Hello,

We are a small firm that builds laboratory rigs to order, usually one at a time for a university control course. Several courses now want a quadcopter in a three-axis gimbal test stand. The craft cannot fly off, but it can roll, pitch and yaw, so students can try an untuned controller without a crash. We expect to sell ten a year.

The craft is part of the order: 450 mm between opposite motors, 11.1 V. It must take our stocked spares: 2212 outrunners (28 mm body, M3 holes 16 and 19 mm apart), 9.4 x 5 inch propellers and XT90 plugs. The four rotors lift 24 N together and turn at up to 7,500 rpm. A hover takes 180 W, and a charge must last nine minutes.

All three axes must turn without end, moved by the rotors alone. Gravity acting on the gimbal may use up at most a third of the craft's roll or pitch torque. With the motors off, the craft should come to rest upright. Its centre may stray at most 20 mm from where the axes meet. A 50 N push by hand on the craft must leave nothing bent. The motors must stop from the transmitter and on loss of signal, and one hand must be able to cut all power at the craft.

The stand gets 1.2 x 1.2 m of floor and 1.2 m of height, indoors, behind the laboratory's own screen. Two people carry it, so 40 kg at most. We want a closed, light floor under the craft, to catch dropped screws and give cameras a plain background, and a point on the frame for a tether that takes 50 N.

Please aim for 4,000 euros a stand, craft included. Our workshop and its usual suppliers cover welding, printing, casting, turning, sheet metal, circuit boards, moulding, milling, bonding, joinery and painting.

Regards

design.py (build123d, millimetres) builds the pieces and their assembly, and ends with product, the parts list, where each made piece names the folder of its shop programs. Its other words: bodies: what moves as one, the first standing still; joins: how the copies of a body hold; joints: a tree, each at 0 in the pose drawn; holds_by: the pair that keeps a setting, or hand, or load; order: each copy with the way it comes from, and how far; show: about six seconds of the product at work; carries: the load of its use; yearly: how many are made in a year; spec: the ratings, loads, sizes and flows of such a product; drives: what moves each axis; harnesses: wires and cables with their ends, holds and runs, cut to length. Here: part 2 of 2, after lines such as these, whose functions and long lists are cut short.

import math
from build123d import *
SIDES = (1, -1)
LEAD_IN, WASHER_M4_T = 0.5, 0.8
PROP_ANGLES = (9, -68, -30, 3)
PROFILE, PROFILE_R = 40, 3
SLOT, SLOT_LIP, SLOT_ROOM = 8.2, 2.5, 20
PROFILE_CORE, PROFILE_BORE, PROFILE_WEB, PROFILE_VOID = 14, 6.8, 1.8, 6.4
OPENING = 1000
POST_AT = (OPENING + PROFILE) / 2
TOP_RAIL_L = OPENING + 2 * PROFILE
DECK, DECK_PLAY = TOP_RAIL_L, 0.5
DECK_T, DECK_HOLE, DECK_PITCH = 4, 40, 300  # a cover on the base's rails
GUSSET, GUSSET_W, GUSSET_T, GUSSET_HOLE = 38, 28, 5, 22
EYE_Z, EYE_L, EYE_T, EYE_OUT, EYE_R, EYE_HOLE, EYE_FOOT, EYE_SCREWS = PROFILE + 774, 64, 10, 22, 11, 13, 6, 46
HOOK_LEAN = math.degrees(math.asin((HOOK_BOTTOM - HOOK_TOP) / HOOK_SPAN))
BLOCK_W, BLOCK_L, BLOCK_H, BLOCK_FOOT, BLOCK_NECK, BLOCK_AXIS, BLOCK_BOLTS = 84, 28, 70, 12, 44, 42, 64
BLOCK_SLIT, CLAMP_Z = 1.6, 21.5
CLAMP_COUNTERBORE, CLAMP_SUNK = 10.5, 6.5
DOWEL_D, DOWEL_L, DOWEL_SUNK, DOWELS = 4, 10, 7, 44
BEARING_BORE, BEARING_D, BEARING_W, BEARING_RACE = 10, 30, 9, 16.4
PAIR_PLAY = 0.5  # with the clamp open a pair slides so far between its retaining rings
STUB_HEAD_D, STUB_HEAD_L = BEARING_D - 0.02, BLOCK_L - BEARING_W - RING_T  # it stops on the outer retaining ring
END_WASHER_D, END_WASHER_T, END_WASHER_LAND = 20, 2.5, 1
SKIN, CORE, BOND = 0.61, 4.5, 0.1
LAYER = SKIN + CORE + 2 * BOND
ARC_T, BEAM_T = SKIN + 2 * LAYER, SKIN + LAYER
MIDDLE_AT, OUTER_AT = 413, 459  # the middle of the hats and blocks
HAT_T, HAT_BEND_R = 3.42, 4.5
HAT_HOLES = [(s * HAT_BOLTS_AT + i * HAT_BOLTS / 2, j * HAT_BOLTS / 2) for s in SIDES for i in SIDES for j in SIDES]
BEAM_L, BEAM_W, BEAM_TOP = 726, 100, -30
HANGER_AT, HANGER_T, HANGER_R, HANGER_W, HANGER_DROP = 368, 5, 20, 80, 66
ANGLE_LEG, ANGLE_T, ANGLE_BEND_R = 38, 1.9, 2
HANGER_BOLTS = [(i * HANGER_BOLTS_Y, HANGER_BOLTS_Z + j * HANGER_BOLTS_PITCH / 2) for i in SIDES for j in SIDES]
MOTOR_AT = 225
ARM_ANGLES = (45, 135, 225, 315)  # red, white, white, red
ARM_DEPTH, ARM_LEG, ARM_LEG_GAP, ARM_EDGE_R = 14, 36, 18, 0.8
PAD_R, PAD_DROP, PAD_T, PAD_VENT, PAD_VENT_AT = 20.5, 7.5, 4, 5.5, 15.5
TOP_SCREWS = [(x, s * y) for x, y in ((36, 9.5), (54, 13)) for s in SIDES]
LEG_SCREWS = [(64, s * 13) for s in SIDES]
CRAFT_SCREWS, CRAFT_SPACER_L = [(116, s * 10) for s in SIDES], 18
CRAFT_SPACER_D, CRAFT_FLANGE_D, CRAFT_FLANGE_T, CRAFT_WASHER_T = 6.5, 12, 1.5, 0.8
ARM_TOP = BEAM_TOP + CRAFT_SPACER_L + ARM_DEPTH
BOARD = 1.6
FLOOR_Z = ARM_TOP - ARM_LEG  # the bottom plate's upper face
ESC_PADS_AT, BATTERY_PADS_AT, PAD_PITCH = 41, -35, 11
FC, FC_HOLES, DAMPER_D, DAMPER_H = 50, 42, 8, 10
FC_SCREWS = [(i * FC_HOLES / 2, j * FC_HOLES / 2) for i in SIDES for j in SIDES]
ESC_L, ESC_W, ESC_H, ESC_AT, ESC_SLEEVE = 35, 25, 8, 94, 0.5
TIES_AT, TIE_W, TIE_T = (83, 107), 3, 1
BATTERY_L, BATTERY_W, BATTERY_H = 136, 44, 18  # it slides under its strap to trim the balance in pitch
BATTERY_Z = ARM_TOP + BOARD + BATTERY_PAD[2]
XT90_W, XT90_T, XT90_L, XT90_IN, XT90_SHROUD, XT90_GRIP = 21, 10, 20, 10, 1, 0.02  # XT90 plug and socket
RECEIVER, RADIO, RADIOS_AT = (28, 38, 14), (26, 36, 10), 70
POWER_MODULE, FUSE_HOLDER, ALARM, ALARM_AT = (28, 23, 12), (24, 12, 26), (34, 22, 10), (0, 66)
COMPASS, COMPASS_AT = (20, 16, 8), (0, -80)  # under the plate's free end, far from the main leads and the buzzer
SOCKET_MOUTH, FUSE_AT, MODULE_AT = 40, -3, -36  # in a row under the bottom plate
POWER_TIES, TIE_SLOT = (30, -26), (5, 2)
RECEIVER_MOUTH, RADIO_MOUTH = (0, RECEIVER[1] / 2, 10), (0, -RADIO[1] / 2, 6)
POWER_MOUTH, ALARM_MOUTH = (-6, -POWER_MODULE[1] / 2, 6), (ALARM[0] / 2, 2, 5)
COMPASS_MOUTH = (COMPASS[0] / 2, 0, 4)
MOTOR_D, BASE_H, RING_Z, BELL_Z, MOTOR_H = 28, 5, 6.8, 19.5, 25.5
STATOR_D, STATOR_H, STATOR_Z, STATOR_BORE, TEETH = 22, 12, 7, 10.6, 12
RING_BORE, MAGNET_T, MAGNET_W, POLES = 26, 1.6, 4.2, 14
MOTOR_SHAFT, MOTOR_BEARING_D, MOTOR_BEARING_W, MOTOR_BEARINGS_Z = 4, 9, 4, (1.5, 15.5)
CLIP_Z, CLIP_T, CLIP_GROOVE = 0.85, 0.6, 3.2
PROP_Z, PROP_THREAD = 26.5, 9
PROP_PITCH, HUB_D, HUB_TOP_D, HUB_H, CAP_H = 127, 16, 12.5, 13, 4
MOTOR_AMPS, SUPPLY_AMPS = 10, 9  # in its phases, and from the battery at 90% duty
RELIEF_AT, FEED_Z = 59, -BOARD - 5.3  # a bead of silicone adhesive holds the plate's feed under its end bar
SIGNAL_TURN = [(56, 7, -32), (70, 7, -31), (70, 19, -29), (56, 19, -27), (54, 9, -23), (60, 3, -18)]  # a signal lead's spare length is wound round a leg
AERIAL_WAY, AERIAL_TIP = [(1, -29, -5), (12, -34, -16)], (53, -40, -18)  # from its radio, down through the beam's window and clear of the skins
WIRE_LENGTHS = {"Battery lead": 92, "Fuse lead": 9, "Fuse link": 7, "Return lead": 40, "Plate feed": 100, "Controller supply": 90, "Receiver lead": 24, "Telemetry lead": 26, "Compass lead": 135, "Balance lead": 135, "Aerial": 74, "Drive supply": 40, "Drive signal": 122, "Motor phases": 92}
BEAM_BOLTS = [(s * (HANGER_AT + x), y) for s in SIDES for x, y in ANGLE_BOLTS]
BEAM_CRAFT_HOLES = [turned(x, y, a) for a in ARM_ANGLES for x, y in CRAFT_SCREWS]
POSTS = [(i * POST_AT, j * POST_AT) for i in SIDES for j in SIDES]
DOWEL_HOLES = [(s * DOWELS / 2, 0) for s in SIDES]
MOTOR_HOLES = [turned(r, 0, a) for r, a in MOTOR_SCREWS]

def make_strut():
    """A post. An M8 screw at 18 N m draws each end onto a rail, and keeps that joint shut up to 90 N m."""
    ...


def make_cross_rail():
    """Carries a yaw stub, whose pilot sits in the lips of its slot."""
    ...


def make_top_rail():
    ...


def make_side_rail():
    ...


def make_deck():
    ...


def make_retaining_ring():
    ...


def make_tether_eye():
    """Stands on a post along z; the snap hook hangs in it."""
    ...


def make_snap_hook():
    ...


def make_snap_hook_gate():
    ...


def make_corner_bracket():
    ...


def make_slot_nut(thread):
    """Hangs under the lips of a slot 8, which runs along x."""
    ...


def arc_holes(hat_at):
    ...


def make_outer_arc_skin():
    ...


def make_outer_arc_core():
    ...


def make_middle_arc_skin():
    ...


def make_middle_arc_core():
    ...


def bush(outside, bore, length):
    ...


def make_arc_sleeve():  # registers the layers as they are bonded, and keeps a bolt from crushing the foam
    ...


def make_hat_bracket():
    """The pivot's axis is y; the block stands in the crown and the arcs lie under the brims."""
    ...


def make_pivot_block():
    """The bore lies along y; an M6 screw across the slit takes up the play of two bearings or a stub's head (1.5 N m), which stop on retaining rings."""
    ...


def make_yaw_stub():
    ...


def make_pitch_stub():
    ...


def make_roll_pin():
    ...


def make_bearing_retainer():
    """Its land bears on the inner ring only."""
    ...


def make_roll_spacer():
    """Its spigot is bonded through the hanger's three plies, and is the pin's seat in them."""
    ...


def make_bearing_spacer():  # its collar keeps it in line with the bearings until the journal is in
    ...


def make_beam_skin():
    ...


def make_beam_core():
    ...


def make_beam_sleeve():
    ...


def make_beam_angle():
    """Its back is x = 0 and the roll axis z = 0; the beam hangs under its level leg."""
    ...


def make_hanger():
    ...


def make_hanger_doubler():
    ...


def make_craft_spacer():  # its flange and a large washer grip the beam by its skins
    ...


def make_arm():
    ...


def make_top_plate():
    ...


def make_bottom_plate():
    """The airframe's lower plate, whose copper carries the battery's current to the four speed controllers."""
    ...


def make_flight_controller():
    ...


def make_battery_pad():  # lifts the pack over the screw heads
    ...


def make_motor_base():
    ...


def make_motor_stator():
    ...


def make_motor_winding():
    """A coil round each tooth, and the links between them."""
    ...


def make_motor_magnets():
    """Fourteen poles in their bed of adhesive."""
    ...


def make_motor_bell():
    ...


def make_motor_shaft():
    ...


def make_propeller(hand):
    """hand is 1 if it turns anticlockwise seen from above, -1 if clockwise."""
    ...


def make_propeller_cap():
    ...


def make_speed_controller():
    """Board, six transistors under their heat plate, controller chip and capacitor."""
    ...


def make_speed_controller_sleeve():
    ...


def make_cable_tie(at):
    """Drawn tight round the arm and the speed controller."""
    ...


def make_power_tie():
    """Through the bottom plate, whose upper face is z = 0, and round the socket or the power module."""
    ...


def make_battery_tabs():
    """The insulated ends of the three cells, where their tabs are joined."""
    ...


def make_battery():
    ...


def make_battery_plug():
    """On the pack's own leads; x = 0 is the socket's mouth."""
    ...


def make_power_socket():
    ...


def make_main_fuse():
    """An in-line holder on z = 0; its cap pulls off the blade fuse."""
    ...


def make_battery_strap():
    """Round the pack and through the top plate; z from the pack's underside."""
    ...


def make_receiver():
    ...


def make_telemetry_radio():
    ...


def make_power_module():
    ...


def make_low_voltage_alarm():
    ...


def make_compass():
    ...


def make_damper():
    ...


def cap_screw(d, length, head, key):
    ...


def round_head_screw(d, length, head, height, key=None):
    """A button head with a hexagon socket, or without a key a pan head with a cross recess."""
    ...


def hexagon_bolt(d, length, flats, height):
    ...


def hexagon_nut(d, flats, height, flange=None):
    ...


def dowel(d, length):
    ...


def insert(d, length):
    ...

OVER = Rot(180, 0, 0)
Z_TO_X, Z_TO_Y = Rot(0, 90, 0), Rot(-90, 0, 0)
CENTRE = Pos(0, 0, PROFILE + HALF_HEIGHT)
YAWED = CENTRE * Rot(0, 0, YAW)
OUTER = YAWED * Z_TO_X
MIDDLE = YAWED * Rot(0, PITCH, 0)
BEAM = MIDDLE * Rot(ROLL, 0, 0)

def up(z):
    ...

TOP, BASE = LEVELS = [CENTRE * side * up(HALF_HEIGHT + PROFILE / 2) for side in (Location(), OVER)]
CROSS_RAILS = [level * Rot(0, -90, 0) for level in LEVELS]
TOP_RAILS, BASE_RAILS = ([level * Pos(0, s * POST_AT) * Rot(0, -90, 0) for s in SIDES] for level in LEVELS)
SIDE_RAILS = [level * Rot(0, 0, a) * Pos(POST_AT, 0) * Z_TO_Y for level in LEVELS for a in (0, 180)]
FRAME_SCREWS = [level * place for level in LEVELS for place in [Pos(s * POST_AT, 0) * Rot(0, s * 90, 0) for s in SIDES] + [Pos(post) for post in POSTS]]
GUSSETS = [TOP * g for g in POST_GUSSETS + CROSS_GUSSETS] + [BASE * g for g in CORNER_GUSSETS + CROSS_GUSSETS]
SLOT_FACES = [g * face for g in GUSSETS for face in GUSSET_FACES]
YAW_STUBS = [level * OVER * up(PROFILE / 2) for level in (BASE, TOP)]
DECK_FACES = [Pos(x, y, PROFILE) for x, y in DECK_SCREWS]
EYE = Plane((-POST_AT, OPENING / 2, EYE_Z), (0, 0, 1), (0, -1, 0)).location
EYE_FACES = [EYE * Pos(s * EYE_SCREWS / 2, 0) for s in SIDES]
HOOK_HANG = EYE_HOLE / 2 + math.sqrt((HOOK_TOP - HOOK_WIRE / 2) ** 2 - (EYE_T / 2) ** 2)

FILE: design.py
HOOK = Pos(-POST_AT, OPENING / 2 - EYE_OUT, EYE_Z - HOOK_HANG) * Rot(90, 0, 0)

# A station is a hat with its block: x along the ring, y outward, z toward the brims.
# The yaw hats face the other way than the pitch hats, which balances the outer ring
QUARTERS = (0, 90, 180, 270)
STATIONS = [OUTER * Rot(0, 0, a - 90) * Pos(0, OUTER_AT) * Rot(0, 0 if a % 180 else 180, 0) for a in QUARTERS] + [MIDDLE * Rot(0, 0, a - 90) * Pos(0, MIDDLE_AT) for a in QUARTERS]
YAW_STATIONS, PITCH_BEARING_STATIONS, ROLL_STATIONS, PITCH_STUB_STATIONS = (0, 2), (1, 3), (4, 6), (5, 7)
BEARING_STATIONS = YAW_STATIONS + PITCH_BEARING_STATIONS + ROLL_STATIONS
BLOCKS = [station * Rot(0, 0, 180 if k % 4 > 1 else 0) for k, station in enumerate(STATIONS)]
BORES = [station * Z_TO_Y * up(-BLOCK_L / 2) for station in STATIONS]  # z outward from each block's inner face
FEET = [station * Pos(s * BLOCK_BOLTS / 2, 0, -BLOCK_AXIS) for station in STATIONS for s in SIDES]
BRIM_HOLES = [station * Pos(hole) for station in STATIONS for hole in HAT_HOLES]
OUTER_ARCS, MIDDLE_ARCS = ([ring * Rot(0, 0, a) * up(-ARC_T / 2) for a in QUARTERS] for ring in (OUTER, MIDDLE))
ARC_SLEEVES = [arc * Pos(hole) for arcs, hat_at in ((OUTER_ARCS, OUTER_AT), (MIDDLE_ARCS, MIDDLE_AT)) for arc in arcs for hole in arc_holes(hat_at)]
CORE_PLACES = [up(SKIN + BOND), up(ARC_T - SKIN - BOND) * Rot(0, 0, 90) * OVER]
# Every pivot has two bearings, 19.5 apart: its greatest tilting moment, 4.5 N m in pitch, is 230 N on each, a tenth of their static rating
BEARINGS = [BORES[k] * up(z) for k in BEARING_STATIONS for z in (-PAIR_PLAY, BLOCK_L - BEARING_W)]
RETAINING_RINGS = [bore * up(STUB_HEAD_L) for bore in BORES] + [BORES[k] * up(BEARING_W) for k in BEARING_STATIONS]
SHAFT_ENDS = [BORES[k] * (OVER * up(PAIR_PLAY) if k in YAW_STATIONS else up(BLOCK_L)) for k in BEARING_STATIONS]

# Beam and craft
BEAM_UNDERSIDE = BEAM * up(BEAM_TOP - BEAM_T)
BEAM_ENDS = [BEAM * Rot(0, 0, a) * Pos(HANGER_AT, 0) for a in (0, 180)]
HANGERS = [end * Plane.YZ.location for end in BEAM_ENDS]
TRIM_BOLTS = [hanger * Pos(y, z, HANGER_T) for hanger in HANGERS for y, z in HANGER_BOLTS]
PANEL_BOLTS = [(BEAM * Pos(x, y, BEAM_TOP + ANGLE_T), ANGLE_T + BEAM_T) for x, y in BEAM_BOLTS] + [(bolt * up(WASHER_M4_T), ANGLE_T + HANGER_T + WASHER_M4_T) for bolt in TRIM_BOLTS]
ARMS = [BEAM * Rot(0, 0, a) * up(ARM_TOP) for a in ARM_ANGLES]
PLATE_HOLES = [arm * Pos(hole) for arm in ARMS for hole in TOP_SCREWS] + [arm * Pos(x, y, -ARM_LEG) * OVER for arm in ARMS for x, y in LEG_SCREWS]
CRAFT_HOLES = [arm * Pos(x, y, -ARM_DEPTH) * OVER for arm in ARMS for x, y in CRAFT_SCREWS]
MOTORS = [arm * Pos(MOTOR_AT, 0, -PAD_DROP) for arm in ARMS]
ROTORS = [motor * Rot(0, 0, prop - arm) for motor, prop, arm in zip(MOTORS, PROP_ANGLES, ARM_ANGLES)]
ESCS = [arm * Pos(ESC_AT, 0, -ARM_DEPTH - ESC_H / 2) for arm in ARMS]
FLOOR = BEAM * up(FLOOR_Z)
UNITS = {
    "Receiver-1": FLOOR * Pos(0, -RADIOS_AT),
    "Telemetry radio-1": FLOOR * Pos(0, RADIOS_AT),
    "Power socket-1": FLOOR * Pos(SOCKET_MOUTH, 0, -BOARD - POWER_MODULE[2] / 2),
    "Main fuse-1": FLOOR * Pos(FUSE_AT, -PAD_PITCH / 2, -BOARD) * OVER,
    "Power module-1": FLOOR * Pos(MODULE_AT, 0, -BOARD) * OVER,
    "Low voltage alarm-1": FLOOR * Pos(*ALARM_AT, -BOARD) * OVER,
    "Compass-1": FLOOR * Pos(*COMPASS_AT, -BOARD) * OVER,
}
BATTERY = BEAM * up(BATTERY_Z)
PLUG = UNITS["Power socket-1"]

if __name__ == "__main__":

    def copies(piece, places, shift=Location()):
        return [place * shift * piece for place in places]

    arm, motor_shaft, propeller_cap = make_arm(), make_motor_shaft(), make_propeller_cap()
    washer_m8, nut_m8, flange_nut = bush(16, 8.4, 1.6), hexagon_nut(8, 13, 6.8), hexagon_nut(4, 7, 4.2, flange=10)
    damper_screw, slot_screw, panel_screw = round_head_screw(3, 5, 5.7, 1.65, key=2), round_head_screw(8, 16, 14, 4.4, key=5), round_head_screw(4, 14, 7.6, 2.2, key=2.5)
    long_rail = make_top_rail()
    dampers = [FLOOR * Pos(hole) for hole in FC_SCREWS]
    assembly = Compound(children=[
        up(PROFILE) * make_deck(),  # Deck-1
        *copies(make_strut(), [CENTRE * Pos(post) for post in POSTS]),  # Strut
        *copies(long_rail, TOP_RAILS),  # Top rail
        *copies(long_rail, BASE_RAILS),  # Base rail
        *copies(make_side_rail(), SIDE_RAILS),  # Side rail
        *copies(make_cross_rail(), CROSS_RAILS),  # Cross rail
        *copies(panel_screw, DECK_FACES, up(DECK_T + WASHER_M4_T)),  # Deck screw
        *copies(make_slot_nut(4), DECK_FACES, up(-SLOT_LIP)),  # Deck slot nut
        *copies(cap_screw(8, 45, 13, 6), FRAME_SCREWS, up(PROFILE_CORE / 2)),  # Frame screw
        *copies(make_corner_bracket(), GUSSETS),  # Corner bracket
        *copies(make_slot_nut(8), SLOT_FACES, up(-SLOT_LIP)),  # Slot nut
        *copies(slot_screw, SLOT_FACES, up(GUSSET_T)),  # Slot screw
        EYE * make_tether_eye(),  # Tether eye-1
        *copies(make_slot_nut(4), EYE_FACES, up(-SLOT_LIP)),  # Eye slot nut
        *copies(cap_screw(4, 16, 7, 3), EYE_FACES, up(EYE_FOOT)),  # Eye screw
        HOOK * make_snap_hook(),  # Snap hook-1
        HOOK * make_snap_hook_gate(),  # Snap hook gate-1
        *copies(make_retaining_ring(), RETAINING_RINGS),  # Retaining ring
        *copies(bush(BEARING_D, BEARING_RACE + 0.6, BEARING_W), BEARINGS),  # Bearing outer ring
        *copies(bush(BEARING_RACE, BEARING_BORE, BEARING_W), BEARINGS),  # Bearing inner ring
        *copies(make_outer_arc_skin(), [arc * up(k * LAYER) for arc in OUTER_ARCS for k in range(3)]),  # Outer arc skin
        *copies(make_outer_arc_core(), [arc * place for arc in OUTER_ARCS for place in CORE_PLACES]),  # Outer arc core
        *copies(make_middle_arc_skin(), [arc * up(k * LAYER) for arc in MIDDLE_ARCS for k in range(3)]),  # Middle arc skin
        *copies(make_middle_arc_core(), [arc * place for arc in MIDDLE_ARCS for place in CORE_PLACES]),  # Middle arc core
        *copies(make_arc_sleeve(), ARC_SLEEVES),  # Arc sleeve
        *copies(make_hat_bracket(), STATIONS),  # Hat bracket
        *copies(hexagon_bolt(4, 20, 7, 2.8), BRIM_HOLES, up(ARC_T / 2 + HAT_T)),  # Arc bolt
        *copies(flange_nut, BRIM_HOLES, OVER * up(ARC_T / 2)),  # Flange locknut
        *copies(make_pivot_block(), BLOCKS),  # Pivot block
        *copies(dowel(DOWEL_D, DOWEL_L), [station * Pos(x, y, DOWEL_SUNK - DOWEL_L - BLOCK_AXIS) for station in STATIONS for x, y in DOWEL_HOLES]),  # Block dowel
        *copies(cap_screw(6, 30, 10, 5), BLOCKS, Pos(BLOCK_NECK / 2 - CLAMP_SUNK, 0, CLAMP_Z) * Z_TO_X),  # Clamp screw, thread lock
        *copies(round_head_screw(8, 30, 14, 4.4, key=5), FEET, up(BLOCK_FOOT)),  # Block screw
        *copies(washer_m8, FEET, OVER * up(HAT_T)),  # Washer M8
        *copies(bush(14.8, 8.2, 2), FEET, OVER * up(HAT_T + 1.6)),  # Lock washer M8
        *copies(nut_m8, FEET, OVER * up(HAT_T + 1.6 + 2)),  # Nut M8
        *copies(make_yaw_stub(), YAW_STUBS),  # Yaw stub
        *copies(cap_screw(8, 40, 13, 6), (BASE, TOP), up(PROFILE_CORE / 2)),  # Stub screw, thread lock
        *copies(make_pitch_stub(), [BORES[k] for k in PITCH_STUB_STATIONS]),  # Pitch stub
        *copies(make_bearing_retainer(), SHAFT_ENDS),  # Bearing retainer
        *copies(round_head_screw(5, 12, 9.5, 3.7), SHAFT_ENDS, up(END_WASHER_T)),  # End screw, thread lock
        *copies(make_roll_pin(), HANGERS),  # Roll pin
        *copies(make_roll_spacer(), HANGERS, up(3 * HANGER_T) * OVER),  # Roll spacer
        *copies(make_bearing_spacer(), BEARINGS[0::2], up(BEARING_W)),  # Bearing spacer
        *copies(make_hanger(), HANGERS),  # Hanger
        *copies(make_hanger_doubler(), [hanger * up(k * HANGER_T) for hanger in HANGERS for k in (1, 2)]),  # Hanger doubler
        *copies(make_beam_angle(), BEAM_ENDS),  # Beam angle
        *copies(make_beam_skin(), [BEAM_UNDERSIDE, BEAM_UNDERSIDE * up(LAYER)]),  # Beam skin
        BEAM_UNDERSIDE * CORE_PLACES[0] * make_beam_core(),  # Beam core-1
        *copies(make_beam_sleeve(), [BEAM_UNDERSIDE * Pos(hole) for hole in BEAM_BOLTS + BEAM_CRAFT_HOLES]),  # Beam sleeve
        *copies(panel_screw, [head for head, _ in PANEL_BOLTS]),  # Beam screw
        *copies(bush(9, 4.3, WASHER_M4_T), TRIM_BOLTS + [face * up(DECK_T) for face in DECK_FACES]),  # Washer M4
        *copies(flange_nut, [head * OVER * up(grip) for head, grip in PANEL_BOLTS]),  # Flange locknut
        *copies(arm, [ARMS[0], ARMS[3]]),  # Red arm
        *copies(arm, ARMS[1:3]),  # White arm
        *copies(insert(2.5, 4), PLATE_HOLES),  # Plate insert
        *copies(round_head_screw(2.5, 5, 4.7, 1.4, key=1.5), PLATE_HOLES, up(BOARD)),  # Plate screw, thread lock
        *copies(insert(3, 6), CRAFT_HOLES),  # Craft insert
        *copies(make_craft_spacer(), CRAFT_HOLES, up(CRAFT_SPACER_L) * OVER),  # Craft spacer
        *copies(bush(9, 3.2, CRAFT_WASHER_T), CRAFT_HOLES, up(CRAFT_SPACER_L + BEAM_T)),  # Washer M3
        *copies(cap_screw(3, 30, 5.5, 2.5), CRAFT_HOLES, up(CRAFT_SPACER_L + BEAM_T + CRAFT_WASHER_T)),  # Craft screw, thread lock
        BEAM * up(ARM_TOP) * make_top_plate(),  # Top plate-1
        FLOOR * up(-BOARD) * make_bottom_plate(),  # Bottom plate-1
        *copies(make_motor_base(), MOTORS),  # Motor base
        *copies(make_motor_stator(), MOTORS, up(STATOR_Z)),  # Motor stator
        *copies(make_motor_winding(), MOTORS, up(STATOR_Z + STATOR_H / 2)),  # Motor winding
        *copies(bush(MOTOR_BEARING_D, MOTOR_SHAFT, MOTOR_BEARING_W), [motor * up(z) for motor in MOTORS for z in MOTOR_BEARINGS_Z]),  # Motor bearing
        *copies(bush(MOTOR_D, RING_BORE, BELL_Z - RING_Z), ROTORS, up(RING_Z)),  # Motor rotor ring
        *copies(make_motor_magnets(), ROTORS, up(STATOR_Z)),  # Motor rotor magnets
        *copies(make_motor_bell(), ROTORS, up(BELL_Z)),  # Motor bell
        *copies(motor_shaft, ROTORS[0::2]),  # Motor shaft CW
        *copies(motor_shaft, ROTORS[1::2]),  # Motor shaft CCW
        *copies(bush(6, CLIP_GROOVE, CLIP_T), ROTORS, up(CLIP_Z)),  # Motor circlip
        *copies(cap_screw(3, 8, 5.5, 2.5), [motor * Pos(x, y, -PAD_T) for motor in MOTORS for x, y in MOTOR_HOLES], OVER),  # Motor screw, thread lock
        *copies(make_propeller(-1), ROTORS[0::2], up(PROP_Z)),  # Propeller CW
        *copies(make_propeller(1), ROTORS[1::2], up(PROP_Z)),  # Propeller CCW
        *copies(propeller_cap, ROTORS[0::2], up(PROP_Z + HUB_H)),  # Hub cap CW
        *copies(propeller_cap, ROTORS[1::2], up(PROP_Z + HUB_H)),  # Hub cap CCW
        *copies(make_speed_controller(), ESCS),  # Speed controller
        *copies(make_speed_controller_sleeve(), ESCS),  # Speed controller sleeve
        *copies(make_cable_tie(TIES_AT[0]), ARMS, Pos(TIES_AT[0], 0)),  # Inner cable tie
        *copies(make_cable_tie(TIES_AT[1]), ARMS, Pos(TIES_AT[1], 0)),  # Outer cable tie
        *copies(make_damper(), dampers),  # Damper
        *copies(damper_screw, dampers, OVER * up(BOARD)),  # Damper screw, thread lock
        *copies(damper_screw, dampers, up(DAMPER_H + BOARD)),  # Damper screw, thread lock
        FLOOR * up(DAMPER_H) * make_flight_controller(),  # Flight controller-1
        UNITS["Receiver-1"] * make_receiver(),  # Receiver-1
        UNITS["Telemetry radio-1"] * make_telemetry_radio(),  # Telemetry radio-1
        UNITS["Power module-1"] * make_power_module(),  # Power module-1
        UNITS["Power socket-1"] * make_power_socket(),  # Power socket-1
        UNITS["Main fuse-1"] * make_main_fuse(),  # Main fuse-1
        *copies(make_power_tie(), [FLOOR * Pos(x, 0) for x in POWER_TIES]),  # Power tie
        UNITS["Low voltage alarm-1"] * make_low_voltage_alarm(),  # Low voltage alarm-1
        UNITS["Compass-1"] * make_compass(),  # Compass-1
        BEAM * up(ARM_TOP + BOARD) * make_battery_pad(),  # Battery pad-1
        BATTERY * make_battery(),  # Battery-1
        BATTERY * make_battery_tabs(),  # Battery tabs-1
        BATTERY * make_battery_strap(),  # Battery strap-1
        PLUG * make_battery_plug(),  # Battery plug-1
    ])


# ---------------------------------------------------------------- the product


def at(place, x=0, y=0, z=0):
    """A point of a place, in the product's frame."""
    return [round(v, 4) for v in (place * Pos(x, y, z)).position]


def move(place, x=0, y=0, z=0):
    """A shift along a place's axes, in the product's frame."""
    return [round(v, 6) for v in (place * Pos(x, y, z)).position - place.position]


def way(place, x=0, y=0, z=0):
    return move(place, *Vector(x, y, z).normalized())


def some(piece, count, lot=0, after=0):
    """The names of one lot of copies."""
    return [f"{piece}-{after + lot * count + k + 1}" for k in range(count)]


def one(piece, index=0):
    return f"{piece}-{index + 1}"


def put(names, direction=None, travel=30):
    names = [names] if isinstance(names, str) else names
    return {"put": names, "from": direction, "travel": travel} if direction else {"put": names}


def bearing(index):
    return [one("Bearing outer ring", index), one("Bearing inner ring", index)]


ARM_NAMES = ["Red arm-1", "White arm-1", "White arm-2", "Red arm-2"]
HANDS = ["CW-1", "CCW-1", "CW-2", "CCW-2"]
ABOVE, BELOW = way(BEAM, z=1), way(BEAM, z=-1)
ARC_NUTS = len(BRIM_HOLES)


def arc_layers(k):
    ring = "Outer" if k < 4 else "Middle"
    skins, cores = some(f"{ring} arc skin", 3, k % 4), some(f"{ring} arc core", 2, k % 4)
    return [skins[0], cores[0], skins[1], cores[1], skins[2]]


# Each panel: its layers from below, its sleeves and its place
PANELS = [(arc_layers(k), some("Arc sleeve", 8, k), arc) for k, arc in enumerate(OUTER_ARCS + MIDDLE_ARCS)]
PANELS.append((["Beam skin-1", "Beam core-1", "Beam skin-2"], some("Beam sleeve", 16), BEAM))


def motor_fixed(k):
    return [one("Motor base", k), one("Motor stator", k), one("Motor winding", k), *some("Motor bearing", 2, k)]


def motor_turning(k):
    return [f"Motor shaft {HANDS[k]}", one("Motor bell", k), one("Motor rotor ring", k), one("Motor rotor magnets", k), one("Motor circlip", k)]


def propeller(k):
    return [f"Propeller {HANDS[k]}", f"Hub cap {HANDS[k]}"]


def journal_parts(axis):
    """What is clamped on the two journals of yaw (0), pitch (1) or roll (2)."""
    return some("Bearing inner ring", 4, axis) + [name for piece in ("Bearing spacer", "Bearing retainer", "End screw, thread lock") for name in some(piece, 2, axis)]


def retaining_rings(k):
    """The outer ring of a station, and the inner one if it has bearings."""
    return [one("Retaining ring", k)] + [one("Retaining ring", len(STATIONS) + n) for n, station in enumerate(BEARING_STATIONS) if station == k]


def ring_body(n):
    counts = {"Hat bracket": 4, "Pivot block": 4, "Block dowel": 8, "Clamp screw, thread lock": 4, "Block screw": 8, "Washer M8": 8, "Lock washer M8": 8, "Nut M8": 8, "Arc sleeve": 32, "Arc bolt": 32, "Flange locknut": 32}
    return [name for piece, count in counts.items() for name in some(piece, count, n)] + [name for k in range(4 * n, 4 * n + 4) for name in arc_layers(k) + retaining_rings(k)]


def beam_body():
    counts = {
        "Beam skin": 2, "Beam core": 1, "Beam sleeve": 16, "Beam angle": 2, "Beam screw": 16, "Washer M4": 8, "Hanger": 2, "Hanger doubler": 4, "Roll pin": 2, "Roll spacer": 2,
        "Red arm": 2, "White arm": 2, "Plate insert": 24, "Plate screw, thread lock": 24, "Craft insert": 8, "Craft spacer": 8, "Washer M3": 8, "Craft screw, thread lock": 8,
        "Top plate": 1, "Bottom plate": 1, "Motor screw, thread lock": 16, "Speed controller": 4, "Speed controller sleeve": 4, "Inner cable tie": 4, "Outer cable tie": 4,
        "Damper": 4, "Damper screw, thread lock": 8, "Flight controller": 1, "Power tie": 2,
        "Battery pad": 1, "Battery": 1, "Battery tabs": 1, "Battery strap": 1, "Battery plug": 1,
    }
    shared = some("Flange locknut", 16, after=ARC_NUTS) + journal_parts(2)
    return [name for piece, count in counts.items() for name in some(piece, count)] + list(UNITS) + shared + [name for k in range(4) for name in motor_fixed(k)]


def plate_inserts(k):
    return some("Plate insert", 4, k), some("Plate insert", 2, k, after=16)


def joins():
    listed = []
    for layers, sleeves, _ in PANELS:
        listed += [[a, b, "glue"] for a, b in zip(layers, layers[1:])] + [[sleeve, layer, "glue"] for sleeve in sleeves for layer in layers[:-1]]
    for k in range(2):
        plies = [one("Hanger", k), *some("Hanger doubler", 2, k)]
        listed += [[b, a, "glue"] for a, b in zip(plies, plies[1:])] + [[one("Roll spacer", k), ply, "glue"] for ply in plies]
        listed += [[one("Pitch stub", k), one("Pivot block", PITCH_STUB_STATIONS[k]), "clamp"]]
    for k in range(len(STATIONS)):
        listed += [[ring, one("Pivot block", k), "snap"] for ring in retaining_rings(k)] + [[pin, one("Pivot block", k), "press"] for pin in some("Block dowel", 2, k)]
    for n, k in enumerate(BEARING_STATIONS):
        listed += [[ring, one("Pivot block", k), "clamp"] for ring in some("Bearing outer ring", 2, n)]
    for k, name in enumerate(ARM_NAMES):
        listed += [[piece, name, "press"] for lot in (*plate_inserts(k), some("Craft insert", 2, k)) for piece in lot]  # knurled and set with heat
        listed += [[one(tie, k), held, "tie"] for tie in ("Inner cable tie", "Outer cable tie") for held in (name, one("Speed controller sleeve", k))]
    listed += [[unit, "Bottom plate-1", "glue"] for unit in UNITS]  # double-sided foam tape
    listed += [[one("Power tie", k), held, "tie"] for k, unit in enumerate(("Power socket-1", "Power module-1")) for held in (unit, "Bottom plate-1")]
    listed += [["Battery pad-1", "Top plate-1", "glue"], ["Battery tabs-1", "Battery-1", "glue"], ["Battery strap-1", "Battery-1", "tie"], ["Battery strap-1", "Top plate-1", "tie"]]
    listed += [["Battery plug-1", "Power socket-1", "press"]]  # its sprung contacts hold it, and a hand pulls it out
    return listed + [["Snap hook-1", "Tether eye-1", "linked"]]


def panel_group(k):
    """The sleeves stand in the first skin, and the other layers go over them. The stack cures between flat plates, which close on the sleeves."""
    layers, sleeves, place = PANELS[k]
    return {"group": f"panel {k + 1}", "steps": [put(layers[0]), put(sleeves, way(place, z=1)), *[put(layer, way(place, z=1)) for layer in layers[1:]]]}


def station_group(k):
    over, under, outward, inward = way(STATIONS[k], z=1), way(STATIONS[k], z=-1), way(STATIONS[k], y=1), way(STATIONS[k], y=-1)
    steps = [put(one("Pivot block", k)), put(some("Block dowel", 2, k), under), put(retaining_rings(k)[0], outward)]
    if k in BEARING_STATIONS:
        n = BEARING_STATIONS.index(k)
        steps += [put(bearing(2 * n + 1), outward), put(one("Bearing spacer", n), inward), put(retaining_rings(k)[1], inward), put(bearing(2 * n), inward)]
    steps += [put(one("Clamp screw, thread lock", k), way(BLOCKS[k], x=1), 45), put(one("Hat bracket", k), under, 60), put(some("Block screw", 2, k), over, 70)]
    return {"group": f"station {k + 1}", "steps": steps + [put(some(piece, 2, k), under) for piece in ("Washer M8", "Lock washer M8", "Nut M8")]}


def ring_group(name, n):
    """The arcs lie on a flat table; the bolts of each two opposite stations are tightened with a ground bar through both bores."""
    stations = range(4 * n, 4 * n + 4)
    steps = [put([f"@panel {k + 1}" for k in stations])]
    for k in stations:
        over, under = way(STATIONS[k], z=1), way(STATIONS[k], z=-1)
        steps += [put(f"@station {k + 1}", over, 80), put(some("Arc bolt", 8, k), over), put(some("Flange locknut", 8, k), under)]
    return {"group": name, "steps": steps}


def beam_end_group(k):
    outward, inward = way(HANGERS[k], z=1), way(HANGERS[k], z=-1)
    steps = [put(one("Beam angle", k))] + [put(name, outward) for name in (one("Hanger", k), *some("Hanger doubler", 2, k), one("Roll spacer", k))]
    steps += [put(some("Washer M4", 4, k), outward), put(some("Beam screw", 4, k, after=8), outward), put(some("Flange locknut", 4, k, after=ARC_NUTS + 8), inward, 45)]
    return {"group": f"beam end {k + 1}", "steps": steps}


def beam_group():
    ends = [put(f"@beam end {k + 1}", way(end, x=1), 60) for k, end in enumerate(BEAM_ENDS)]
    nuts = [put(some("Flange locknut", 4, k, after=ARC_NUTS), way(end, x=-1), 60) for k, end in enumerate(BEAM_ENDS)]
    return {"group": "beam", "steps": [put("@panel 9"), *ends, *nuts, put(some("Beam screw", 8), ABOVE)]}


def arm_group(k):
    upper, lower = plate_inserts(k)
    return {"group": f"arm {k + 1}", "steps": [
        put(ARM_NAMES[k]), put(upper, ABOVE), put(lower + some("Craft insert", 2, k), BELOW),
        put(motor_fixed(k) + motor_turning(k), ABOVE), put(some("Motor screw, thread lock", 4, k), BELOW, 60),
        put([one("Speed controller", k), one("Speed controller sleeve", k)], BELOW),
        {"put": [one("Inner cable tie", k), one("Outer cable tie", k)], "in_place": "tied"},
    ]}


def craft_group():
    return {"group": "craft", "steps": [
        put("Bottom plate-1"), put(some("Damper", 4), ABOVE), put(some("Damper screw, thread lock", 4), BELOW),
        put(["Power socket-1", "Main fuse-1", "Power module-1", "Low voltage alarm-1", "Compass-1"], BELOW), {"put": some("Power tie", 2), "in_place": "tied"},
        put("Flight controller-1", ABOVE), put(some("Damper screw, thread lock", 4, 1), ABOVE), put(["Receiver-1", "Telemetry radio-1"], ABOVE),
        *[put(f"@arm {k + 1}", ABOVE) for k in range(4)], put(some("Plate screw, thread lock", 8, after=16), BELOW),
        put("Top plate-1", ABOVE), put(some("Plate screw, thread lock", 16), ABOVE), put("Battery pad-1", ABOVE),
    ]}


def gimbal_groups():
    """From the inside out: craft on beam, beam in the middle ring, middle ring in the outer. Pins and stubs go in from inside."""
    return [
        {"group": "beam with craft", "steps": [
            put("@beam"), put(some("Craft spacer", 8), ABOVE), put("@craft", ABOVE, 120), put(some("Washer M3", 8), BELOW), put(some("Craft screw, thread lock", 8), BELOW, 50),
        ]},
        {"group": "inner gimbal", "steps": [
            put("@middle ring"), put("@beam with craft", ABOVE, 150),
            *[put(one("Roll pin", n), way(hanger, z=-1), 70) for n, hanger in enumerate(HANGERS)],
            *shaft_end(4), *shaft_end(5),
        ]},
        {"group": "gimbal", "steps": [
            put("@outer ring"), put("@inner gimbal", way(MIDDLE, x=1), 600),
            *[{"put": [one("Pitch stub", n)], "path": [move(BORES[k], z=-100), move(MIDDLE, z=100), move(MIDDLE, x=500)]} for n, k in enumerate(PITCH_STUB_STATIONS)],
            *shaft_end(2), *shaft_end(3),
        ]},
    ]


def shaft_end(n):
    return [put(one(piece, n), way(SHAFT_ENDS[n], z=1)) for piece in ("Bearing retainer", "End screw, thread lock")]


def frame_steps():
    """Base and posts, which are screwed together lying on their side; the deck; the gimbal onto the shoulder of its lower stub; then the rails over it."""
    top, bottom = [0, 0, 1], [0, 0, -1]
    upper, lower = range(len(LEVELS))

    def slot_nuts(level, direction, *numbers):
        return put([some("Slot nut", 16, level)[n] for n in numbers], direction, TOP_RAIL_L)

    def gussets(*numbers):
        return [step for k in numbers for step in (put(one("Corner bracket", k), way(GUSSETS[k], x=1, z=1), 60), *[put(one("Slot screw", n), way(SLOT_FACES[n], z=1), 70) for n in (2 * k, 2 * k + 1)])]

    def frame_screws(*numbers):
        return [put(one("Frame screw", n), way(FRAME_SCREWS[n], z=1), 70) for n in numbers]

    def rails(level, name, stub):
        return [
            {"group": f"{name} right rail", "steps": [put(one("Side rail", 2 * level)), slot_nuts(level, [0, 1, 0], 0, 2, 9, 11)]},
            {"group": f"{name} left rail", "steps": [put(one("Side rail", 2 * level + 1)), slot_nuts(level, [0, 1, 0], 4, 6, 13, 15)]},
            {"group": f"{name} cross rail", "steps": [
                put(one("Cross rail", level)), slot_nuts(level, [1, 0, 0], 8, 10, 12, 14),
                put(one("Yaw stub", stub), way(YAW_STUBS[stub], z=1)), put(one("Stub screw, thread lock", stub), way(YAW_STUBS[stub], z=-1), 70),
            ]},
        ]

    return [
        *rails(lower, "lower", 0), *rails(upper, "upper", 1),
        {"group": "base", "steps": [
            put("@lower cross rail"), *[put(some("Deck slot nut", 2, k), [-s, 0, 0], TOP_RAIL_L) for k, s in enumerate(SIDES)],
            put("@lower right rail", [1, 0, 0]), put("@lower left rail", [-1, 0, 0]), *frame_screws(6, 7),
            put("Base rail-1", way(BASE, y=1)), put("Base rail-2", way(BASE, y=-1)), slot_nuts(lower, [1, 0, 0], 1, 3, 5, 7), *gussets(*range(8, 16)),
            put(some("Strut", 4), top), *frame_screws(8, 9, 10, 11),
        ]},
        put("@base"), put("Deck-1", top, TOP_RAIL_L), put(some("Washer M4", 4, after=len(TRIM_BOLTS)), top), put(some("Deck screw", 4), top),
        put(some("Eye slot nut", 2), top, 400), put("Tether eye-1", way(EYE, z=1)), put(some("Eye screw", 2), way(EYE, z=1), 40),
        {"put": ["Snap hook-1"], "turn": {"at": at(HOOK), "axis": way(HOOK, z=1), "angle": 90 - HOOK_LEAN}, "path": [[-EYE_T, 0, 0], [0, -60, 0]]}, put("Snap hook gate-1", [0, -1, 0]),
        slot_nuts(upper, top, 1, 3, 5, 7), put(["@upper right rail", "@upper left rail"], top, 60), *gussets(0, 1, 2, 3),
        put("@gimbal", top, TOP_RAIL_L + 100), *shaft_end(0), put("@upper cross rail", top, 80), *frame_screws(0, 1), *gussets(4, 5, 6, 7), *shaft_end(1),
        put(some("Top rail", 2), top), *frame_screws(2, 3, 4, 5), *[put(propeller(k), ABOVE) for k in range(4)],
        put(["Battery-1", "Battery tabs-1"], ABOVE), {"put": ["Battery strap-1"], "in_place": "threaded"}, {"put": ["Battery plug-1"], "path": [move(PLUG, x=XT90_IN + 2), move(PLUG, z=-100), [0, -OPENING, 0]]},  # power comes last
    ]


def lead(unit, place, spot, out, pitch, by="lead"):
    """Wires that leave a bought unit side by side, along x of its place."""
    return {"on": unit, "by": by, "at": at(place, *spot), "out": way(place, x=out), "row": way(place, y=-1), "pitch": pitch}

def harness(name, after, first, second, way_points, wires, cover=None, relief=None):
    """One run between two ends; wires are (net, first pin, second pin, size and colour, amps). From its relief it runs straight to the second end."""
    held = ["relief", round(math.dist(relief["at"], second["at"]))] if relief else []
    via = ["a", WIRE_LENGTHS[name.rstrip(" 1234")], *way_points, *held, "b"]
    return {
        "name": name, "after": after, "ends": {"a": first, "b": second}, "holds": {"relief": relief} if relief else {}, "runs": [{"via": via, "cover": cover} if cover else via],
        "wires": [[net, f"a.{a}", f"b.{b}", size, amps] for net, a, b, size, amps in wires],
    }


def harnesses():
    def controller(n):
        return {"board": "Flight controller-1", "ref": f"J{n}"}

    def socket(unit, by, spot, out, row):
        return {"on": unit, "by": by, "at": at(UNITS[unit], *spot), "out": way(FLOOR, *out), "row": way(FLOOR, *row)}

    def link(name, net, colour, y, first, second):
        """One straight wire under the plate, from a unit's rear to the front of the next; each is (copy, x, how it is fixed)."""
        ends = [lead(unit, FLOOR, (x, y, module_z), out, PAD_PITCH, by) for (unit, x, by), out in ((first, -1), (second, 1))]
        return harness(name, "Power module-1", *ends, [], [(net, 1, 1, f"AWG10 silicone {colour}", 4 * SUPPLY_AMPS)])

    def pair(plus, size, amps):
        return [(plus, 1, 1, f"{size} silicone red", amps), ("GND", 2, 2, f"{size} silicone black", amps)]

    def ribbon(size, *cores):
        return [(net, pin, pin, f"{size} {colour}", amps) for pin, (net, colour, amps) in enumerate(cores, 1)]

    module_x, module_z = POWER_MODULE[0] / 2, -BOARD - POWER_MODULE[2] / 2
    cups, module_in = ("Power socket-1", SOCKET_MOUTH - XT90_L, "solder"), ("Power module-1", MODULE_AT + module_x, "lead")
    fuse_in, fuse_out = (("Main fuse-1", FUSE_AT + s * FUSE_HOLDER[0] / 2, "lead") for s in SIDES)
    listed = [
        harness(
            "Battery lead", "Battery plug-1", {**lead("Battery-1", BATTERY, (BATTERY_L / 2, -15, BATTERY_H / 2), 1, 5.5), "row": BELOW},
            {"on": "Power socket-1", "drawn": "Battery plug-1", "by": "XT90", "at": at(PLUG, XT90_L), "out": way(PLUG, x=1), "row": way(PLUG, y=1)},
            [at(BATTERY, 85, -13, -6), at(PLUG, 37, -3, 12)], pair("VPACK", "AWG10", 4 * SUPPLY_AMPS),
        ),
        link("Fuse lead", "VPACK", "red", -PAD_PITCH / 2, cups, fuse_in),
        link("Fuse link", "VBAT", "red", -PAD_PITCH / 2, fuse_out, module_in),
        link("Return lead", "GND", "black", PAD_PITCH / 2, cups, module_in),
        harness(
            "Plate feed", "Power module-1", {"board": "Bottom plate-1", "ref": "J1", "out": way(FLOOR, -1, 0, 1)}, {**lead("Power module-1", FLOOR, (MODULE_AT - module_x, 0, FEED_Z), -1, 5.5), "row": way(FLOOR, y=1)},
            [at(FLOOR, -62, 0, 24), at(FLOOR, -78, 0, 9)], pair("VBAT", "AWG10", 4 * SUPPLY_AMPS),
            relief={"by": "glue", "on": "Bottom plate-1", "at": at(FLOOR, -RELIEF_AT, 0, FEED_Z), "along": way(FLOOR, x=1)},
        ),
        harness(
            "Controller supply", "Flight controller-1", controller(1), socket("Power module-1", "JST GH 6", POWER_MOUTH, (0, 1), (1, 0)),
            [at(FLOOR, -45, 18, 14), at(FLOOR, -64, 25, 2), at(FLOOR, -52, 26, module_z)],
            ribbon("AWG28", ("+5V", "red", 0.25), ("+5V", "red", 0.25), ("CURR", "white", 0.01), ("VOLT", "yellow", 0.01), ("GND", "black", 0.25), ("GND", "black", 0.25)),
        ),
        harness(
            "Receiver lead", "Receiver-1", controller(6), socket("Receiver-1", "JST GH 3", RECEIVER_MOUTH, (0, 1), (1, 0)), [],
            ribbon("AWG28", ("+5V", "red", 0.06), ("RC", "white", 0.01), ("GND", "black", 0.06)),
        ),
        harness(
            "Telemetry lead", "Telemetry radio-1", controller(7), socket("Telemetry radio-1", "JST GH 4", RADIO_MOUTH, (0, -1), (-1, 0)), [],
            ribbon("AWG28", ("+5V", "red", 0.1), ("TX", "yellow", 0.01), ("RX", "green", 0.01), ("GND", "black", 0.1)),
        ),
        harness(
            "Compass lead", "Flight controller-1", controller(9), socket("Compass-1", "JST GH 4", COMPASS_MOUTH, (1, 0), (0, 1)),
            [at(FLOOR, 46, -10, 6), at(FLOOR, 63, -23, 0), at(FLOOR, 56, -38, module_z), at(FLOOR, 32, -72, module_z)],
            ribbon("AWG28", ("+5V", "red", 0.01), ("SCL", "yellow", 0.01), ("SDA", "green", 0.01), ("GND", "black", 0.01)),
        ),
        harness(
            "Balance lead", "Battery plug-1", lead("Battery-1", BATTERY, (BATTERY_L / 2, 14, BATTERY_H - 5), 1, 1.6),
            socket("Low voltage alarm-1", "JST XH 4", ALARM_MOUTH, (1, 0), (0, 1)),
            [at(BATTERY, 82, 18, 0), at(FLOOR, 76, 36, 2), at(FLOOR, 50, 60, module_z)],
            ribbon("AWG24 silicone", ("GND", "black", 0.02), ("CELL1", "white", 0.02), ("CELL2", "white", 0.02), ("VPACK", "red", 0.02)),
        ),
    ]
    for unit, side, size in (("Receiver", -1, RECEIVER), ("Telemetry radio", 1, RADIO)):
        place = UNITS[one(unit)]
        *under_the_beam, tip = [at(place, -side * x, -side * y, z) for x, y, z in (*AERIAL_WAY, AERIAL_TIP)]
        ends = {"a": {"on": one(unit), "by": "lead", "at": at(place, 0, side * size[1] / 2, 3), "out": way(place, y=side)}, "b": {"by": "open", "body": "beam and craft", "at": tip, "out": way(place, x=side)}}
        listed.append({"name": f"{unit} aerial", "after": "Battery plug-1", "ends": ends, "runs": [["a", WIRE_LENGTHS["Aerial"], *under_the_beam, "b"]], "cables": [{"kind": "coax", "d": 1.8, "from": "a", "to": "b"}]})
    for k, (arm, esc, motor) in enumerate(zip(ARMS, ESCS, MOTORS)):
        unit = one("Speed controller", k)
        round_the_leg = [at(arm, x, SIDES[k % 2] * y, z) for x, y, z in SIGNAL_TURN]
        listed += [
            harness(f"Drive supply {k + 1}", f"@arm {k + 1}", {"board": "Bottom plate-1", "ref": f"J{k + 2}", "out": way(arm, 2, 0, 1)}, lead(unit, esc, (-ESC_L / 2, 0, -1.5), -1, 8), [], pair(f"VESC{k + 1}", "AWG14", SUPPLY_AMPS)),
            harness(f"Drive signal {k + 1}", f"@arm {k + 1}", {**controller(k + 2), "keyed": "each is led to the socket at its own corner, marked M1 to M4"}, lead(unit, esc, (-ESC_L / 2, 0, 1.5), -1, 1), round_the_leg, ribbon("AWG26", (f"ESC{k + 1}", "white", 0.01), ("GND", "brown", 0.01)), "bonded"),
            harness(
                f"Motor phases {k + 1}", one("Outer cable tie", k), lead(one("Motor base", k), motor, (0.5 - MOTOR_D / 2, 0, 2.5), -1, 2.4), lead(unit, esc, (ESC_L / 2, 0, 0), 1, 4.2, "bullet"),
                [at(arm, 196, 0, -7.5), at(arm, 185, 0, -15), at(arm, 160, 0, -17)], ribbon("AWG18 silicone", *[(f"M{k + 1}{phase}", "black", MOTOR_AMPS) for phase in "UVW"]),
            ),
        ]
    return listed


def made(folder, material, finish, **more):
    return {"folder": folder, "material": material, "finish": finish, **more}


def bought(name, material, finish, grams, **more):
    return {"bought": name, "material": material, "finish": finish, "grams": grams, **more}


def thread(d, pitch, z0, z1, x=0, y=0, male=False):
    return {"male": male, "d": d, "pitch": pitch, "from": [x, y, z0], "to": [x, y, z1]}


LAMINATE, CORE_GRADE = "phenolic laminate", "rigid cross-linked PVC, 130 kg/m3, shear modulus 50 MPa"
CARBON, DARK_GREY, PALE_FOAM, ORANGE, YELLOW = "#3b403e plastic", "#3b403e paint", "#c9cfcd plastic", "#d9441f paint", "#d6a410 plastic"
BAR, SHEET_METAL, EXTRUDED, STAINLESS = "aluminium 6061-T6", "aluminium 5052-H32", "aluminium 6063-T6", "stainless steel 303"
HAT_METAL = "stainless steel 304"
MOTOR = "brushless outrunner motor 2212, 920 rpm/V, 11.1 V 130 W"
ESC = "brushless speed controller 30 A, 2-4S, 11.1 V"
PACK = "LiPo battery 3S 11.1 V 3.3 Ah 25C with AWG10 leads"
PROPELLER = "self-tightening propeller 9450 (9.4 x 5 inch)"

product = {
    "name": "Quadcopter in a three-axis gimbal test stand",
    "yearly": 10,
    "pieces": {
        "Deck": made("deck", "plywood", "white paint"),
        "Strut": made("strut", EXTRUDED, "aluminium"),
        "Top rail": made("top_rail", EXTRUDED, "aluminium"),
        "Base rail": made("top_rail", EXTRUDED, "aluminium"),
        "Side rail": made("side_rail", EXTRUDED, "aluminium"),
        "Cross rail": made("cross_rail", EXTRUDED, "aluminium"),
        "Tether eye": made("tether_eye", "PA12", "black plastic"),
        "Outer arc skin": made("outer_arc_skin", SHEET_METAL, DARK_GREY),
        "Outer arc core": made("outer_arc_core", "foam", PALE_FOAM, grade=CORE_GRADE),
        "Middle arc skin": made("middle_arc_skin", SHEET_METAL, DARK_GREY),
        "Middle arc core": made("middle_arc_core", "foam", PALE_FOAM, grade=CORE_GRADE),
        "Arc sleeve": made("arc_sleeve", BAR, "aluminium"),
        "Hat bracket": made("hat_bracket", HAT_METAL, "stainless steel"),
        "Pivot block": made("pivot_block", BAR, "aluminium"),
        "Yaw stub": made("yaw_stub", "aluminium 7075-T6", "aluminium"),
        "Pitch stub": made("pitch_stub", "aluminium 7075-T6", "aluminium"),
        "Roll pin": made("roll_pin", STAINLESS, "stainless steel"),
        "Bearing retainer": made("bearing_retainer", STAINLESS, "stainless steel"),
        "Roll spacer": made("roll_spacer", "brass C360", "brass"),
        "Bearing spacer": made("bearing_spacer", BAR, "aluminium"),
        "Hanger": made("hanger", LAMINATE, CARBON),
        "Hanger doubler": made("hanger_doubler", LAMINATE, "#4a4a42 plastic"),
        "Beam angle": made("beam_angle", SHEET_METAL, "aluminium"),
        "Beam skin": made("beam_skin", SHEET_METAL, DARK_GREY),
        "Beam core": made("beam_core", "foam", PALE_FOAM, grade=CORE_GRADE),
        "Beam sleeve": made("beam_sleeve", BAR, "aluminium"),
        "Craft spacer": made("craft_spacer", BAR, "black anodised aluminium"),
        "Red arm": made("arm", "PA12", "#9c2a22 plastic"),
        "White arm": made("arm", "PA12", "white plastic"),
        "Top plate": made("top_plate", "FR4", "#1d1a16 plastic"),
        "Bottom plate": made("bottom_plate", "FR4", "#1d1a16 plastic"),
        "Flight controller": made("flight_controller", "FR4", "black plastic"),
        "Battery pad": made("battery_pad", "rubber EPDM", "black rubber"),
        "Bearing outer ring": {"bought": "BEARING 6200", "finish": "blackened steel"},  # 2RZ, with non-contact seals; balls, cage and seals are drawn as part of this ring
        "Bearing inner ring": {"bought": "BEARING 6200"},
        "Deck screw": {"bought": "ISO7380 M4x14", "finish": "zinc steel"},
        "Stub screw, thread lock": {"bought": "ISO4762 M8x40"},
        "Block dowel": {"bought": "ISO2338 4x10"},
        "Washer M4": {"bought": "ISO7089 M4"},
        "Frame screw": {"bought": "ISO4762 M8x45"},
        "Slot screw": {"bought": "ISO7380 M8x16"},
        "Eye screw": {"bought": "ISO4762 M4x16", "finish": "blackened steel"},
        "Arc bolt": {"bought": "ISO4017 M4x20", "finish": "zinc steel"},
        "Clamp screw, thread lock": {"bought": "ISO4762 M6x30", "finish": "blackened steel"},
        "Block screw": {"bought": "ISO7380 M8x30", "finish": "zinc steel"},
        "Washer M8": {"bought": "ISO7089 M8"},
        "Nut M8": {"bought": "ISO4032 M8"},
        "End screw, thread lock": {"bought": "ISO7045 M5x12", "finish": "zinc steel"},
        "Beam screw": {"bought": "ISO7380 M4x14", "finish": "zinc steel"},
        "Plate insert": {"bought": "INSERT M2.5x4"},
        "Plate screw, thread lock": {"bought": "ISO7380 M2.5x5", "finish": "blackened steel"},
        "Craft insert": {"bought": "INSERT M3x6"},
        "Craft screw, thread lock": {"bought": "ISO4762 M3x30"},
        "Motor screw, thread lock": {"bought": "ISO4762 M3x8"},
        "Damper screw, thread lock": {"bought": "ISO7380 M3x5"},
        "Retaining ring": bought("internal circlip DIN 472 30 x 1.2", "spring steel", "blackened steel", 2, flexible=True),
        "Washer M3": bought("large washer DIN 9021 M3", "steel", "zinc steel", 0.35),
        "Lock washer M8": bought("spring lock washer DIN 127 M8", "steel", "zinc steel", 1.6),
        "Flange locknut": bought("flange locknut M4", "steel", "zinc steel", 1.2, threads=[thread(4, 0.7, 0, 4.2)]),
        "Corner bracket": bought("die-cast corner bracket for 40 x 40 extrusion", "aluminium", "aluminium", 30),
        "Slot nut": bought("slot nut M8, slot 8", "steel", "zinc steel", 10, threads=[thread(8, 1.25, 0, -6)]),
        **dict.fromkeys(("Eye slot nut", "Deck slot nut"), bought("slot nut M4, slot 8", "steel", "zinc steel", 12, threads=[thread(4, 0.7, 0, -6)])),
        "Snap hook": bought("snap hook DIN 5299 C", "steel", "zinc steel", 16),
        "Snap hook gate": bought("snap hook DIN 5299 C", "steel", "zinc steel", 5),
        "Motor base": bought(MOTOR, "aluminium", ORANGE, 6, threads=[thread(3, 0.5, 0, BASE_H, x, y) for x, y in MOTOR_HOLES]),
        "Motor stator": bought(MOTOR, "steel", "steel", 13),
        "Motor winding": bought(MOTOR, "copper", "copper", 10),
        "Motor bearing": bought(MOTOR, "steel", "steel", 1),
        "Motor rotor ring": bought(MOTOR, "steel", "black paint", 9),
        "Motor rotor magnets": bought(MOTOR, "neodymium", "nickel", 7),
        "Motor bell": bought(MOTOR, "aluminium", ORANGE, 4),
        "Motor shaft CW": bought(MOTOR, "steel", "steel", 4, threads=[{**thread(6, 1, PROP_Z + PROP_THREAD, PROP_Z, male=True), "left": True}]),
        "Motor shaft CCW": bought(MOTOR, "steel", "steel", 4, threads=[thread(6, 1, PROP_Z + PROP_THREAD, PROP_Z, male=True)]),
        "Motor circlip": bought(MOTOR, "steel", "blackened steel", 0.1),
        "Propeller CW": bought(f"{PROPELLER}, CW", "PA6-GF30", "white plastic", 11, threads=[{**thread(6, 1, 0, PROP_THREAD + 1.5), "left": True}]),
        "Propeller CCW": bought(f"{PROPELLER}, CCW", "PA6-GF30", "white plastic", 11, threads=[thread(6, 1, 0, PROP_THREAD + 1.5)]),
        "Hub cap CW": bought(f"{PROPELLER}, CW", "PA6-GF30", "#2b3433 plastic", 1),
        "Hub cap CCW": bought(f"{PROPELLER}, CCW", "PA6-GF30", "#d6d8d6 plastic", 1),
        "Speed controller": bought(ESC, "FR4", "#1f5a36 plastic", 14),
        "Speed controller sleeve": bought(ESC, "PVC", "#14252b plastic", 1.5),
        "Inner cable tie": bought("cable tie 3 x 150", "PA6", "white plastic", 0.4, flexible=True),
        "Outer cable tie": bought("cable tie 3 x 120", "PA6", "white plastic", 0.4, flexible=True),
        "Power tie": bought("cable tie 3 x 100", "PA6", "white plastic", 0.3, flexible=True),
        "Damper": bought("rubber bobbin mount 8 x 10, M3 female at both ends", "rubber", "black rubber", 1.5, threads=[thread(3, 0.5, 0, 4), thread(3, 0.5, DAMPER_H, DAMPER_H - 4)]),
        "Receiver": bought("2.4 GHz six-channel receiver with serial output, 5 V 0.3 W", "ABS", "black plastic", 12),
        "Telemetry radio": bought("serial telemetry radio, 5 V 0.5 W", "ABS", "black plastic", 12),
        "Power module": bought("power module 60 A with current sensor, 11.1 V in, 5 V 3 A out", "FR4", "black plastic", 12),
        "Low voltage alarm": bought("cell monitor with buzzer, 3S, 11.1 V 0.1 W", "ABS", "black plastic", 9),
        "Compass": bought("three-axis compass module IST8310, I2C, 5 V 0.05 W", "ABS", "black plastic", 4),
        "Battery": bought(PACK, "lithium polymer", "#b4b8b8 plastic", 255),
        "Battery tabs": bought(PACK, "polyimide", YELLOW, 5),
        "Battery strap": bought("hook-and-loop strap 20 x 200 with buckle", "fabric", "black fabric", 4, flexible=True),
        "Battery plug": bought("XT90 plug, 45 A", "PA6", YELLOW, 8),
        "Power socket": bought("XT90 socket, 45 A", "PA6", YELLOW, 7),
        "Main fuse": bought("blade fuse 40 A 32 V in an in-line holder", "PVC", "black plastic", 10),
    },
    "bodies": {
        "frame": ["Deck-1"],
        "outer ring": ring_body(0) + some("Bearing outer ring", 8),
        "middle ring": ring_body(1) + some("Pitch stub", 2) + journal_parts(1) + some("Bearing outer ring", 4, 2),
        "beam and craft": beam_body(),
        **{f"rotor {k + 1}": motor_turning(k) + propeller(k) for k in range(4)},
    },
    "joins": joins(),
    "joints": [
        # The gimbal's axes have no drive, brake or stop: the rotors move them. Beam and craft (1.75 kg) have their centre of mass 9 below the roll axis,
        # and the hangers' slots trim it from 11 to 7. The middle ring's hats all hang one way: pitch levels itself with 0.5 N m x sin (0.47 trimmed up), of the rotors' 1.9.
        {"name": "yaw", "type": "hinge", "on": "frame", "moves": "outer ring", "at": at(CENTRE), "axis": [0, 0, 1], "holds_by": "load"},
        {"name": "pitch", "type": "hinge", "on": "outer ring", "moves": "middle ring", "at": at(CENTRE), "axis": way(YAWED, y=1), "holds_by": "load"},
        {"name": "roll", "type": "hinge", "on": "middle ring", "moves": "beam and craft", "at": at(CENTRE), "axis": way(MIDDLE, x=1), "holds_by": "load"},
        *[{"name": f"rotor {k + 1}", "type": "hinge", "on": "beam and craft", "moves": f"rotor {k + 1}", "at": at(motor, z=STATOR_Z), "axis": ABOVE} for k, motor in enumerate(MOTORS)],
    ],
    # 10.4 mN m an ampere; the speed is that without load, and a propeller gives its 6 N at 7100 rpm and 0.095 N m
    "drives": [{"joint": f"rotor {k + 1}", "by": [one("Motor stator", k), one("Motor rotor magnets", k)], "rated": 0.1, "peak": 0.16, "speed": 61200, "brake": False} for k in range(4)],
    # VPACK and, behind the 40 A main fuse, VBAT: 11.1 V, 16 A in a hover, 36 A at the rated torque and 48 A for seconds. Battery, XT90 (45 A), fuse, power module,
    # bottom plate J1, in AWG10 silicone wire, which bears 51 A. Plug and fuses lie under the hub, on the side away from the propellers.
    # VESC1 to VESC4, 9 A and 12 A for seconds, each behind a 15 A blade fuse under the plate: J2 to J5 feed the speed controllers (30 A) in AWG14 silicone (29 A),
    # and each drives its motor by three phase leads of AWG18 silicone (16 A), without sensors.
    # The pack has no protection board: the cell monitor sounds, and the controller, which reads the pack's voltage, stops the motors.
    # +5V, 0.5 A: power module, flight controller J1; on to the receiver (J6), the telemetry radio (J7) and the compass (J9). +3V3, 0.15 A: regulator on the controller.
    # The controller runs ArduPilot, which has these cut-offs, is set to limit the battery's current to 40 A and is loaded through its USB socket. The compass under the plate's end gives the heading.
    # No wire crosses a pivot, so all three gimbal axes turn without end.
    "harnesses": harnesses(),
    "order": [
        *[panel_group(k) for k in range(len(PANELS))], *[station_group(k) for k in range(len(STATIONS))], ring_group("outer ring", 0), ring_group("middle ring", 1),
        beam_end_group(0), beam_end_group(1), beam_group(), *[arm_group(k) for k in range(4)], craft_group(), *gimbal_groups(), *frame_steps(),
    ],
    "show": [
        {"move": {**attitude, **{f"rotor {k + 1}": (1 if k % 2 else -1) * 1080 * (n + 1) for k in range(4)}}, "seconds": seconds}
        for n, (attitude, seconds) in enumerate([({}, 0.7), ({"roll": 30}, 0.8), ({"roll": 0, "pitch": 30}, 0.9), ({"pitch": 0, "yaw": 90}, 1.2), ({"yaw": 180, "pitch": -35, "roll": 180}, 1.6), ({"yaw": 360, "pitch": 0, "roll": 360}, 1.8)])
    ],
    "carries": [{"on": some("Motor base", 4), "newtons": 24, "way": ABOVE}],  # full thrust
    "spec": {"size": [DECK, DECK, OPENING + 2 * PROFILE], "grams": 20500 + 9500, "volts": 11.1, "watts": 180, "run_hours": 0.15, "rpm": 7500},
}
